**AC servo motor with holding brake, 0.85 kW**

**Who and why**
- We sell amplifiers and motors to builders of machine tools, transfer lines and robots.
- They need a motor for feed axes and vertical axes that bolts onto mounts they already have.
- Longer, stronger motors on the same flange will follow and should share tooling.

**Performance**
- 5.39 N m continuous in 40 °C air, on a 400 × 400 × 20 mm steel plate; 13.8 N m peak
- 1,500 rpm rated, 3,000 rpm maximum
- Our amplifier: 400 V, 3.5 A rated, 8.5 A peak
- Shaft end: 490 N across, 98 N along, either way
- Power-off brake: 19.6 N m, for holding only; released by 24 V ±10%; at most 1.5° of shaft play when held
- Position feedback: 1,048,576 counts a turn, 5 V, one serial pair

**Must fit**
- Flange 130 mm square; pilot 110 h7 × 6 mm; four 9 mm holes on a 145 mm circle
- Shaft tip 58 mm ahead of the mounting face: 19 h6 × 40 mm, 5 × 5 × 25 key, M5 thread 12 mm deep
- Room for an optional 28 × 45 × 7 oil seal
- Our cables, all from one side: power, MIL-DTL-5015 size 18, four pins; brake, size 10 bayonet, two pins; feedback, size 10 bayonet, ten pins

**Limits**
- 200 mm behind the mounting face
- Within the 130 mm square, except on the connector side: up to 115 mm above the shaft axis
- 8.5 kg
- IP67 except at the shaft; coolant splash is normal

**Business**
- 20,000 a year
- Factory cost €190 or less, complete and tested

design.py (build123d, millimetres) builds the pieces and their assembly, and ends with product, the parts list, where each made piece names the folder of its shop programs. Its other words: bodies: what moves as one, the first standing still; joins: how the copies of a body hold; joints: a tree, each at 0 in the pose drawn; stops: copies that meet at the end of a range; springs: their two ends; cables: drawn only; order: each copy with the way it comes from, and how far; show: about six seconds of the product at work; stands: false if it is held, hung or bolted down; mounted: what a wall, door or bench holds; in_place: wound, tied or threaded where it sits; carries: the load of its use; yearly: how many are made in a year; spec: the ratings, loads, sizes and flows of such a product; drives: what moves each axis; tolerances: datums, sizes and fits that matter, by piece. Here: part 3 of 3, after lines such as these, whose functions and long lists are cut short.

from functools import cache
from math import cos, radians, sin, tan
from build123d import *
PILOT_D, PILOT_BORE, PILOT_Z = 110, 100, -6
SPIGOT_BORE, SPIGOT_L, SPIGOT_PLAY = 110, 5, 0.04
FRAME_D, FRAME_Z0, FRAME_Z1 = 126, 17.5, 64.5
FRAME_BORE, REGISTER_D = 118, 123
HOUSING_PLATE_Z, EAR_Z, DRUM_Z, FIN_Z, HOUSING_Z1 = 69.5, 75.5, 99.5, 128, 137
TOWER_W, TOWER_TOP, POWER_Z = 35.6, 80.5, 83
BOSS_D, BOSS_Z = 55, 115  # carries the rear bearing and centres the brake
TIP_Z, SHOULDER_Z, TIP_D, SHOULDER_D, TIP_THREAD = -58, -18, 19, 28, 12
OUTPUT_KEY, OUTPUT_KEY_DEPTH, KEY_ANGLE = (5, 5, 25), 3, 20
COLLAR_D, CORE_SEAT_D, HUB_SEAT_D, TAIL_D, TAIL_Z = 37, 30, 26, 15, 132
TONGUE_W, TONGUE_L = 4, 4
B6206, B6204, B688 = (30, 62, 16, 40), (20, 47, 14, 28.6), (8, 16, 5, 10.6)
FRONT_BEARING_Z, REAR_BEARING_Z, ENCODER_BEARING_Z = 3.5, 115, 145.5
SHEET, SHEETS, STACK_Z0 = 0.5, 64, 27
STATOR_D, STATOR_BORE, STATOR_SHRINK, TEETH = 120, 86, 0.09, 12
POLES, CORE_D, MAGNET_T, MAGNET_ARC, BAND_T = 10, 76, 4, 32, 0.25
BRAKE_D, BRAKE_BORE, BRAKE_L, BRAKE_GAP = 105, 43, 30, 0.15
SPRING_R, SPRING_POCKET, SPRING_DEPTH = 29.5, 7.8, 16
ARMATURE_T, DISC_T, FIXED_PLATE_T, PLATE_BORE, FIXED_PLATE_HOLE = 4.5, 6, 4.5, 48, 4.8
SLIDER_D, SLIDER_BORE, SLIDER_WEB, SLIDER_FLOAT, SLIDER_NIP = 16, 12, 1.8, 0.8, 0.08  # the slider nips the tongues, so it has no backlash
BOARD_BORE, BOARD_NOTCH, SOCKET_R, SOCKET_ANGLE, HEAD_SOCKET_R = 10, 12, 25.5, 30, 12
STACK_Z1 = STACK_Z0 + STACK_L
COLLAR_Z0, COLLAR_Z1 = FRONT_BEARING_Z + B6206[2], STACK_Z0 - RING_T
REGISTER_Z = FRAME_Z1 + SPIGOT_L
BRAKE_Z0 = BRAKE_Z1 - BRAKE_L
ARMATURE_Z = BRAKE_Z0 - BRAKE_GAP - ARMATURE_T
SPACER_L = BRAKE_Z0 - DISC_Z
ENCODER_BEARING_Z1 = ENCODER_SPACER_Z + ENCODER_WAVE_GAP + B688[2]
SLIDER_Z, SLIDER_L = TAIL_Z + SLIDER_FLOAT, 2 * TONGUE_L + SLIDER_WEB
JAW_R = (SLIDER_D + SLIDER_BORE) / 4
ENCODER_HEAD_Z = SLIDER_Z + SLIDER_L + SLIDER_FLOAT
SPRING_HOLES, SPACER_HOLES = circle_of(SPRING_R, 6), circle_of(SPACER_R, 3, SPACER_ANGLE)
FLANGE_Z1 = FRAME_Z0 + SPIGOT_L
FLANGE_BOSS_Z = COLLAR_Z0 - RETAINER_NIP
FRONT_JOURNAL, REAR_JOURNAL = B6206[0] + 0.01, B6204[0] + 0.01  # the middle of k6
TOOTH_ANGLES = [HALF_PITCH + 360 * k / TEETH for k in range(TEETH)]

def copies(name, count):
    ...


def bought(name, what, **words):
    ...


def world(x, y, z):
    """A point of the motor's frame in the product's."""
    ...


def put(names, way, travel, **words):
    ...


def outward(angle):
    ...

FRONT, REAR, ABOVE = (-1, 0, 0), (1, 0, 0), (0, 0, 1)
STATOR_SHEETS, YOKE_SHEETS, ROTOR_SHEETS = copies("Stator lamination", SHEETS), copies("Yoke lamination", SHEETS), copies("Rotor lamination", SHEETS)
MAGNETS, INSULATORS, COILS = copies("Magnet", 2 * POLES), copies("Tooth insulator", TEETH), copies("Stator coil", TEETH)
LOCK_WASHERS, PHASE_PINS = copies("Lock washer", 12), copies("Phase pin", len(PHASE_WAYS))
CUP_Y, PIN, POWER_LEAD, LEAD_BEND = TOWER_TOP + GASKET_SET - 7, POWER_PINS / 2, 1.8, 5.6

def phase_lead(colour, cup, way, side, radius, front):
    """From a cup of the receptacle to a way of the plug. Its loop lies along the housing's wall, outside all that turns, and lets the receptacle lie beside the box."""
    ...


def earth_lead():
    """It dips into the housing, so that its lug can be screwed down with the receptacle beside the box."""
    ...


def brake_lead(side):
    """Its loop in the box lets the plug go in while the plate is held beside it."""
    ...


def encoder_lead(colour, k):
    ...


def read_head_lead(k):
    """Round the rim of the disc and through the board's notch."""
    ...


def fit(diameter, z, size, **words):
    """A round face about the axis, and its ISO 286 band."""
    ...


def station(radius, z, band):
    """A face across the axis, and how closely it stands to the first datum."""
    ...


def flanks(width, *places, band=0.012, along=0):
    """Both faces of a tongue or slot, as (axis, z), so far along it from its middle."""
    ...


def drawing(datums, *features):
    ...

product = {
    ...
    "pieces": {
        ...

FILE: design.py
        **bought("Encoder plug", "keyed plug JST GHR-04V-S, 4 ways, 1 A", material="PA6", finish="white plastic", grams=0.1),
        **bought("Read head socket", "header JST SM06B-GHS-TB, 6 ways, 1 A", material="PA6", finish="#e8e2d0 plastic", grams=0.3),
        **bought("Read head plug", "keyed plug JST GHR-06V-S, 6 ways, 1 A", material="PA6", finish="white plastic", grams=0.1),
        **bought("Phase socket", "header Molex Micro-Fit 43650-0500, 5 ways, 600 V 8.5 A", material="PA6", finish="black plastic", grams=0.8),
        **bought("Phase pin", "header Molex Micro-Fit 43650-0500, 5 ways, 600 V 8.5 A", material="brass", finish="tin", grams=0.04),
        **bought("Phase plug", "keyed plug Molex Micro-Fit 43645-0500, 5 ways, 600 V 8.5 A", material="PA6", finish="black plastic", grams=0.6),
        **bought("Phase terminal", "keyed plug Molex Micro-Fit 43645-0500, 5 ways, 600 V 8.5 A", material="phosphor bronze", finish="tin", grams=0.1),
        **bought("Brake socket", "header JST B2B-PH-K, 2 ways, 2 A", material="PA6", finish="#e8e2d0 plastic", grams=0.1),
        **bought("Brake plug", "keyed plug JST PHR-2, 2 ways, 2 A", material="PA6", finish="white plastic", grams=0.1),
        **bought("Earth lug", "ring terminal M4, 0.75 mm2", material="copper", finish="tin", grams=0.7),
        **bought("Earth washer", "toothed lock washer DIN 6798 A M4", material="spring steel", finish="zinc steel", grams=0.1),
        **bought("Lock washer", "toothed lock washer DIN 6798 A M3, captive on its screw", material="spring steel", finish="nickel", grams=0.1),
        **bought("Rating label", "self-adhesive polyester label 35 x 23", material="PET", finish="white plastic", grams=0.1, flexible=True),
        **bought("Warning label", "self-adhesive polyester label 40 x 20", material="PET", finish="#dcdcc8 plastic", grams=0.1, flexible=True),
        **bought("Voltage label", "self-adhesive polyester label 26 x 9", material="PET", finish="#2a96d8 plastic", grams=0.1, flexible=True),
        **bought("Frame screw", "ISO4762 M6x25", finish="blackened steel"),
        **bought("Retainer screw, thread lock", "ISO7380 M4x8"),
        **bought("Brake plate screw, thread lock", "ISO4762 M4x25"),
        **bought("Brake mounting screw, thread lock", "ISO4762 M4x16"),
        **bought("Cover screw", "ISO4762 M4x10", finish="blackened steel"),
        **bought("Disc screw, thread lock", "ISO7380 M4x8"),
        **bought("Earth screw", "ISO7045 M4x6"),
        **bought("Encoder screw, thread lock", "ISO7045 M3x8"),
        **bought("Board screw, thread lock", "ISO7045 M3x6"),
        **bought("Read head screw, thread lock", "ISO7045 M3x6"),
        # The screws of the two flanged receptacles set the squeeze of their gaskets by torque, 0.25 N m
        **bought("Encoder receptacle screw, thread lock", "ISO7045 M3x8", finish="nickel"),
        **bought("Power receptacle screw, thread lock", "ISO7045 M3x20", finish="nickel"),
        **bought("Plate screw", "ISO7045 M3x8", finish="nickel"),
    },
    "bodies": {
        "stator": ["Front flange-1"],
        "rotor": [
            "Shaft-1", "Output key-1", "Rotor key-1", "Hub key-1", *copies("Balance ring", 2), *ROTOR_SHEETS, *MAGNETS, "Rotor band-1",
            "Front bearing inner ring-1", "Front retaining ring-1", "Rear bearing inner ring-1", "Bearing circlip-1", "Brake hub-1", "Hub circlip-1", "Friction disc-1",
            "Coupling slider-1", "Encoder shaft-1", *copies("Encoder bearing inner ring", 2), "Encoder spacer-1", "Disc hub-1", "Code disc-1", "Disc screw, thread lock-1",
        ],
        "armature": ["Brake armature-1"],
    },
    "joins": [
        *[[sheet, "Stator frame-1", "press"] for sheet in YOKE_SHEETS],
        *[[a, b, "glue"] for sheets in (STATOR_SHEETS, YOKE_SHEETS, ROTOR_SHEETS) for a, b in zip(sheets, sheets[1:])],  # bonding varnish
        *[[sheet, "Shaft-1", "glue"] for sheet in ROTOR_SHEETS],
        # The resin is drawn in under vacuum and cured at 150 C. It fills the gap that heat opens between yoke and frame, so that seat stays tight when hot.
        *[["Stator potting-1", name, "glue"] for name in ("Stator frame-1", STATOR_SHEETS[-1], YOKE_SHEETS[-1], *INSULATORS, *COILS)],
        *[[name, insulator, "glue"] for name, insulator in zip(COILS, INSULATORS)],
        *[[name, "Connection board-1", "solder"] for name in COILS],
        *[[name, ROTOR_SHEETS[SHEETS // 4 if k < POLES else -SHEETS // 4], "glue"] for k, name in enumerate(MAGNETS)],
        *[["Rotor band-1", name, "glue"] for name in MAGNETS],
        *[[name, "Shaft-1", "press"] for name in (*copies("Balance ring", 2), "Front bearing inner ring-1", "Rear bearing inner ring-1")],
        *[[name, "Shaft-1", "press"] for name in ("Output key-1", "Rotor key-1", "Hub key-1")],
        ["Brake hub-1", "Shaft-1", "glue"],  # retaining compound, so that it doesn't knock on its key
        *[[name, "Encoder body-1", "glue"] for name in copies("Encoder bearing outer ring", 2)],  # it sets while the wave washer holds them apart
        *[["Coupling slider-1", name, "press"] for name in ("Shaft-1", "Encoder shaft-1")],  # a light nip that still slides
        ["Code disc-1", "Disc hub-1", "glue"],
        ["Brake coil-1", "Brake body-1", "glue"],  # potting resin
        ["Brake socket-1", "Brake coil-1", "glue"],  # soldered to the coil's ends and potted with it
        *[[name, "Connection board-1", "solder"] for name in PHASE_PINS],
        *[[name, "Encoder board-1", "solder"] for name in ("Encoder socket-1", "Read head socket-1")],
        *[[f"{name} plug-1", f"{name} socket-1", "press"] for name in ("Phase", "Brake", "Encoder", "Read head")],  # each is held by its own latch
        ["Rating label-1", "Stator frame-1", "glue"],
        ["Warning label-1", "Stator frame-1", "glue"],
        ["Voltage label-1", "Connector pad-1", "glue"],
    ],
    "joints": [
        {"name": "shaft", "type": "hinge", "on": "stator", "moves": "rotor", "at": world(0, 0, COLLAR_Z0), "axis": list(REAR)},
        # The springs hold the armature on the disc; the coil draws it across the air gap.
        {"name": "brake release", "type": "slide", "on": "stator", "moves": "armature", "at": world(0, 0, ARMATURE_Z), "axis": list(REAR), "range": [0, BRAKE_GAP]},
    ],
    "stops": [
        {"joint": "brake release", "at": 0, "between": ["Brake armature-1", "Friction disc-1"]},
        {"joint": "brake release", "at": BRAKE_GAP, "between": ["Brake armature-1", "Brake body-1"]},
    ],
    "springs": [
        {"copy": name, "from": ["armature", world(x, y, BRAKE_Z0 - BRAKE_GAP)], "to": ["stator", world(x, y, BRAKE_Z0 + SPRING_DEPTH)]}
        for name, (x, y) in zip(copies("Brake spring", 6), SPRING_HOLES)
    ],
    "drives": [{"joint": "shaft", "by": ["Stator frame-1", "Rotor band-1"], "rated": 5.39, "peak": 13.8, "speed": 18000, "brake": True}],
    # Rails, all from the amplifier's cabinet, which also holds the stop circuit and the brake's relay and suppressor:
    #   U, V, W  400 V, 3.5 A rated, 8.5 A peak: power pins A, B, C, three 0.75 mm2 leads, keyed plug, connection board, twelve coils in star
    #   earth    power pin D, 0.75 mm2 lead, ring lug on its own screw in the box; pad and plate by their bare seats, shells by toothed washers
    #   brake    24 V, 0.44 A: both pins of the brake receptacle, two 0.3 mm2 leads, keyed plug, brake coil
    #   encoder  5 V, 0.1 A, 0 V and the RS-485 pair: encoder receptacle, four leads, keyed plug, encoder board
    #   head     3.3 V, 50 mA, 0 V and SPI: encoder board, keyed plug, six leads, read head
    "cables": [
        phase_lead("red", (PIN, POWER_Z - PIN), 2, 1, 55.5, 71),
        phase_lead("white", (PIN, POWER_Z + PIN), 0, 1, 58.5, 73.6),
        phase_lead("blue", (-PIN, POWER_Z - PIN), -2, -1, 55.5, 71),
        earth_lead(),
        *[brake_lead(side) for side in (1, -1)],
        *[encoder_lead(colour, k) for k, colour in enumerate(("red", "black", "blue", "white"))],
        *[read_head_lead(k) for k in range(6)],
    ],
    "order": [
        {"group": "rotor", "steps": [
            {"put": ["Shaft-1"]},
            put("Balance ring-1", REAR, 120),
            put("Rotor key-1", outward(90 + KEY_ANGLE), 20),
            *[put(name, REAR, 115) for name in ROTOR_SHEETS],
            *[put(name, outward(KEY_ANGLE + 360 * k / POLES), 20) for k, name in enumerate(MAGNETS)],
            put("Balance ring-2", REAR, 90),
            {"put": ["Rotor band-1"], "in_place": "wound"},
        ]},
        # The motor is built up on its shaft, which stands on the press's anvil for both bearings; no press force passes through the balls.
        {"put": ["@rotor"]},
        {"group": "front end", "steps": [
            {"put": ["Front flange-1"]},
            put(["Front bearing outer ring-1", "Front bearing inner ring-1"], REAR, 30),
            put("Bearing retainer-1", REAR, 20),
            put(copies("Retainer screw, thread lock", 3), REAR, 20),
            put("Front O-ring-1", REAR, 20),
        ]},
        put("@front end", FRONT, 100),  # by a sleeve that reaches the inner ring through the seal's seat
        put("Front retaining ring-1", FRONT, 70),
        {"group": "stator", "steps": [
            {"group": "winding", "steps": [
                {"put": STATOR_SHEETS[:1]},
                *[put(name, REAR, 10) for name in STATOR_SHEETS[1:]],
                *[step for k, angle in enumerate(TOOTH_ANGLES) for step in (
                    {"group": f"pole {k + 1}", "steps": [{"put": [INSULATORS[k]]}, {"put": [COILS[k]], "in_place": "wound"}]},
                    put(f"@pole {k + 1}", outward(angle), 20))],
                {"group": "yoke", "steps": [{"put": YOKE_SHEETS[:1]}, *[put(name, REAR, 10) for name in YOKE_SHEETS[1:]]]},
                put("@yoke", FRONT, 50),
                {"group": "wiring", "steps": [{"put": ["Connection board-1"]}, put(["Phase socket-1", *PHASE_PINS], REAR, 10)]},
                put("@wiring", REAR, 10),
            ]},
            {"put": ["@winding"]},
            put("Stator frame-1", FRONT, 70),
            {"put": ["Stator potting-1"], "in_place": "poured"},  # round a mandrel, in a cup that seats on the bobbins' outer cheeks
        ]},
        put("@stator", REAR, 130),
        put(copies("Frame screw", 8)[:4], FRONT, 35),
        put("Hub key-1", outward(90 + KEY_ANGLE), 15),
        put("Brake hub-1", REAR, 60),
        put("Hub circlip-1", REAR, 50),
        {"group": "rear end", "steps": [
            {"put": ["Rear housing-1"]},
            put("Rear O-ring-1", FRONT, 15),
            {"group": "brake", "steps": [
                {"put": ["Brake body-1"]},
                put("Brake coil-1", FRONT, 30),
                put("Brake socket-1", ABOVE, 15),
                put(copies("Brake spring", 6), FRONT, 25),
                put("Brake armature-1", FRONT, 15),
                put(copies("Brake spacer", 3), FRONT, 15),
                put("Friction disc-1", FRONT, 15),
                put("Brake plate-1", FRONT, 15),
                put(copies("Brake plate screw, thread lock", 3), FRONT, 25),  # then the gap is gauged: 0.11 to 0.19
            ]},
            put("@brake", FRONT, 70),
            put(copies("Brake mounting screw, thread lock", 3), REAR, 25),
        ]},
        put("@rear end", REAR, 80),  # with 24 V on the brake, so that the hub's cone centres the free disc; the shaft is turned until the teeth mesh
        put(copies("Frame screw", 8)[4:], REAR, 90),
        put(["Rear bearing outer ring-1", "Rear bearing inner ring-1"], REAR, 30),  # the anvil takes the shaft's shoulder, 12 in front of the pilot
        put("Bearing circlip-1", REAR, 15),
        put("Wave washer-1", REAR, 15),
        put("Coupling slider-1", REAR, 15),
        {"group": "encoder", "steps": [
            {"put": ["Encoder body-1"]},
            put(["Encoder bearing outer ring-2", "Encoder bearing inner ring-2"], FRONT, 30),
            put(["Encoder wave washer-1", "Encoder spacer-1"], FRONT, 30),
            put(["Encoder bearing outer ring-1", "Encoder bearing inner ring-1"], FRONT, 30),
            put("Encoder shaft-1", FRONT, 35),
            put("Read head-1", REAR, 15),
            put(copies("Read head screw, thread lock", 2), REAR, 20),  # while a gauge on the spindle sets the head
            put("Disc hub-1", REAR, 15),
            put("Disc screw, thread lock-1", REAR, 15),
            put("Code disc-1", REAR, 15),  # centred on the turning spindle; the error that is left is measured and stored on the board
            {"group": "board", "steps": [{"put": ["Encoder board-1"]}, put(["Encoder socket-1", "Read head socket-1"], REAR, 10)]},
            put("@board", REAR, 15),
            put(copies("Board screw, thread lock", 3), REAR, 15),
            put("Read head plug-1", outward(-90), 20),
        ]},
        put("@encoder", REAR, 25),
        put(copies("Encoder screw, thread lock", 3), REAR, 45),
        put("Encoder plug-1", outward(SOCKET_ANGLE), 15),  # on the leads of the cover, which is held beside it
        put("Cover gasket-1", REAR, 45),
        {"group": "cover", "steps": [
            {"put": ["Encoder cover-1"]},
            put("Encoder receptacle gasket-1", ABOVE, 15),
            put("Encoder receptacle-1", ABOVE, 15),
            put(LOCK_WASHERS[:4], ABOVE, 15),
            put(copies("Encoder receptacle screw, thread lock", 4), ABOVE, 25),
        ]},
        put("@cover", REAR, 45),
        put(copies("Cover screw", 4), REAR, 50),
        put("Box gasket-1", ABOVE, 15),
        {"group": "brake connector", "steps": [
            {"put": ["Brake connector plate-1"]},
            put("Brake receptacle-1", ABOVE, 15),
            put("Brake receptacle nut-1", (0, 0, -1), 15),
        ]},
        put("Brake plug-1", ABOVE, 30),  # on the leads of the brake receptacle, which is held beside it
        put("@brake connector", ABOVE, 25),
        put(LOCK_WASHERS[4:8], ABOVE, 15),
        put(copies("Plate screw", 4), ABOVE, 25),
        put("Connector pad-1", ABOVE, 15),
        put("Power receptacle gasket-1", ABOVE, 15),
        put("Earth washer-1", ABOVE, 25),
        put("Earth lug-1", ABOVE, 25),  # lug and plug are on the leads of the power receptacle, which is held beside them
        put("Earth screw-1", ABOVE, 30),
        put(["Phase plug-1", *copies("Phase terminal", 3)], ABOVE, 50),
        put(["Power receptacle-1", *copies("Power contact", 4)], ABOVE, 20),
        put(LOCK_WASHERS[8:], ABOVE, 25),
        put(copies("Power receptacle screw, thread lock", 4), ABOVE, 35),
        put("Output key-1", outward(90 + KEY_ANGLE), 15),
        put("Rating label-1", ABOVE, 15),
        put(["Warning label-1", "Voltage label-1"], outward(180), 20),
    ],
    "show": [
        {"move": {"brake release": BRAKE_GAP}, "seconds": 0.4},
        {"move": {"shaft": 90}, "seconds": 0.7},
        {"move": {"shaft": 180}, "seconds": 0.7},
        {"move": {"shaft": 1080}, "seconds": 2.2, "steady": True},
        {"move": {"shaft": 360}, "seconds": 1.6},
        {"move": {"brake release": 0}, "seconds": 0.4},
    ],
    # The stations hold the coupling's end float at 1.6 +- 0.6, and the brake's gap at 0.15 +- 0.04; a hot brake lifts across 0.26.
    "tolerances": {
        "Front flange": drawing(
            [[0, -60, 0], [0, -PILOT_D / 2, PILOT_Z / 2]],
            fit(PILOT_D, PILOT_Z / 2, "h7"), fit(B6206[1], COLLAR_Z0 - 8, "H7", position=0.04, ra=1.6), fit(FRAME_BORE - SPIGOT_PLAY, FLANGE_Z1 - 1, "h7"),
            station(29, FRONT_BEARING_Z, 0.05), station(33, FLANGE_BOSS_Z, 0.05), station(61, FRAME_Z0, 0.05)),
        "Stator frame": drawing(
            [[0, -61, FRAME_Z0], [0, -STATOR_D / 2, STACK_Z1]],
            fit(STATOR_D, STACK_Z1, "H7"), fit(FRAME_BORE, FRAME_Z0 + 3, "H7"), fit(REGISTER_D - SPIGOT_PLAY, FRAME_Z1 + 2, "h7"), station(62.3, FRAME_Z1, 0.05)),
        "Rear housing": drawing(
            [[0, -63.5, FRAME_Z1], [0, -REGISTER_D / 2, REGISTER_Z - 0.5]],
            fit(REGISTER_D, REGISTER_Z - 0.5, "H7"), fit(B6204[1], REAR_BEARING_Z + 7, "H7", position=0.04, ra=1.6), fit(BOSS_D, BOSS_Z + 4, "h9", position=0.1),
            station(39, HOUSING_Z1, 0.05)),
        "Shaft": drawing(
            [[0, -17, COLLAR_Z0], [0, -FRONT_JOURNAL / 2, COLLAR_Z0 - 8]],
            fit(TIP_D, SHOULDER_Z - 10, "h6", ra=0.8), fit(FRONT_JOURNAL, COLLAR_Z0 - 8, "js6", ra=0.8), fit(REAR_JOURNAL, REAR_BEARING_Z + 7, "js6", ra=0.8),
            *flanks(TONGUE_W, ("Y", TAIL_Z + 1.5), band=0.02), station(5, TAIL_Z, 0.1)),
        "Encoder body": drawing(
            [[0, -30, HOUSING_Z1], [0, -(B6204[1] - SPIGOT_PLAY) / 2, HOUSING_Z1 - 3]], station(7.3, ENCODER_BEARING_Z1, 0.05)),
        "Encoder shaft": drawing(
            [[0, -4.5, ENCODER_BEARING_Z], [0, -B688[0] / 2, ENCODER_BEARING_Z + 5]],
            fit(B688[0], ENCODER_BEARING_Z + 5, "h6"), *flanks(TONGUE_W, ("X", ENCODER_HEAD_Z - 1.5)), station(5, ENCODER_HEAD_Z - TONGUE_L, 0.05)),
        "Coupling slider": drawing(
            [[0, -JAW_R, 0]], *[land for end in (1, -1) for land in flanks(TONGUE_W - SLIDER_NIP, ("Y", 1.5), ("X", SLIDER_L - 1.5), along=end * JAW_R)]),
        "Brake spacer": drawing([[0, -2.8, 0]], station(2.8, SPACER_L, 0.01)),
        "Brake armature": drawing([[0, -40, 0]], station(40, ARMATURE_T, 0.01)),
        "Friction disc": drawing([[0, -40, 0]], station(40, DISC_T, 0.02)),
    },
    "carries": [{"on": ["Shaft-1"], "newtons": 490}],
    "stands": False,
    "mounted": ["Front flange-1"],
    "spec": {
        "size": [231, 130, 169], "grams": 7500, "volts": 400, "watts": 850, "ip": 67, "rpm": 3000,  # IP67 except at the shaft
        "mates": [["Front flange-1", "PCD 145"], ["Shaft-1", "M5"]],
        "loads": [{"on": "Shaft-1", "newtons": 98, "way": list(REAR), "at": world(0, 0, TIP_Z)}, {"joint": "shaft", "newton_metres": 13.8}],
    },
}
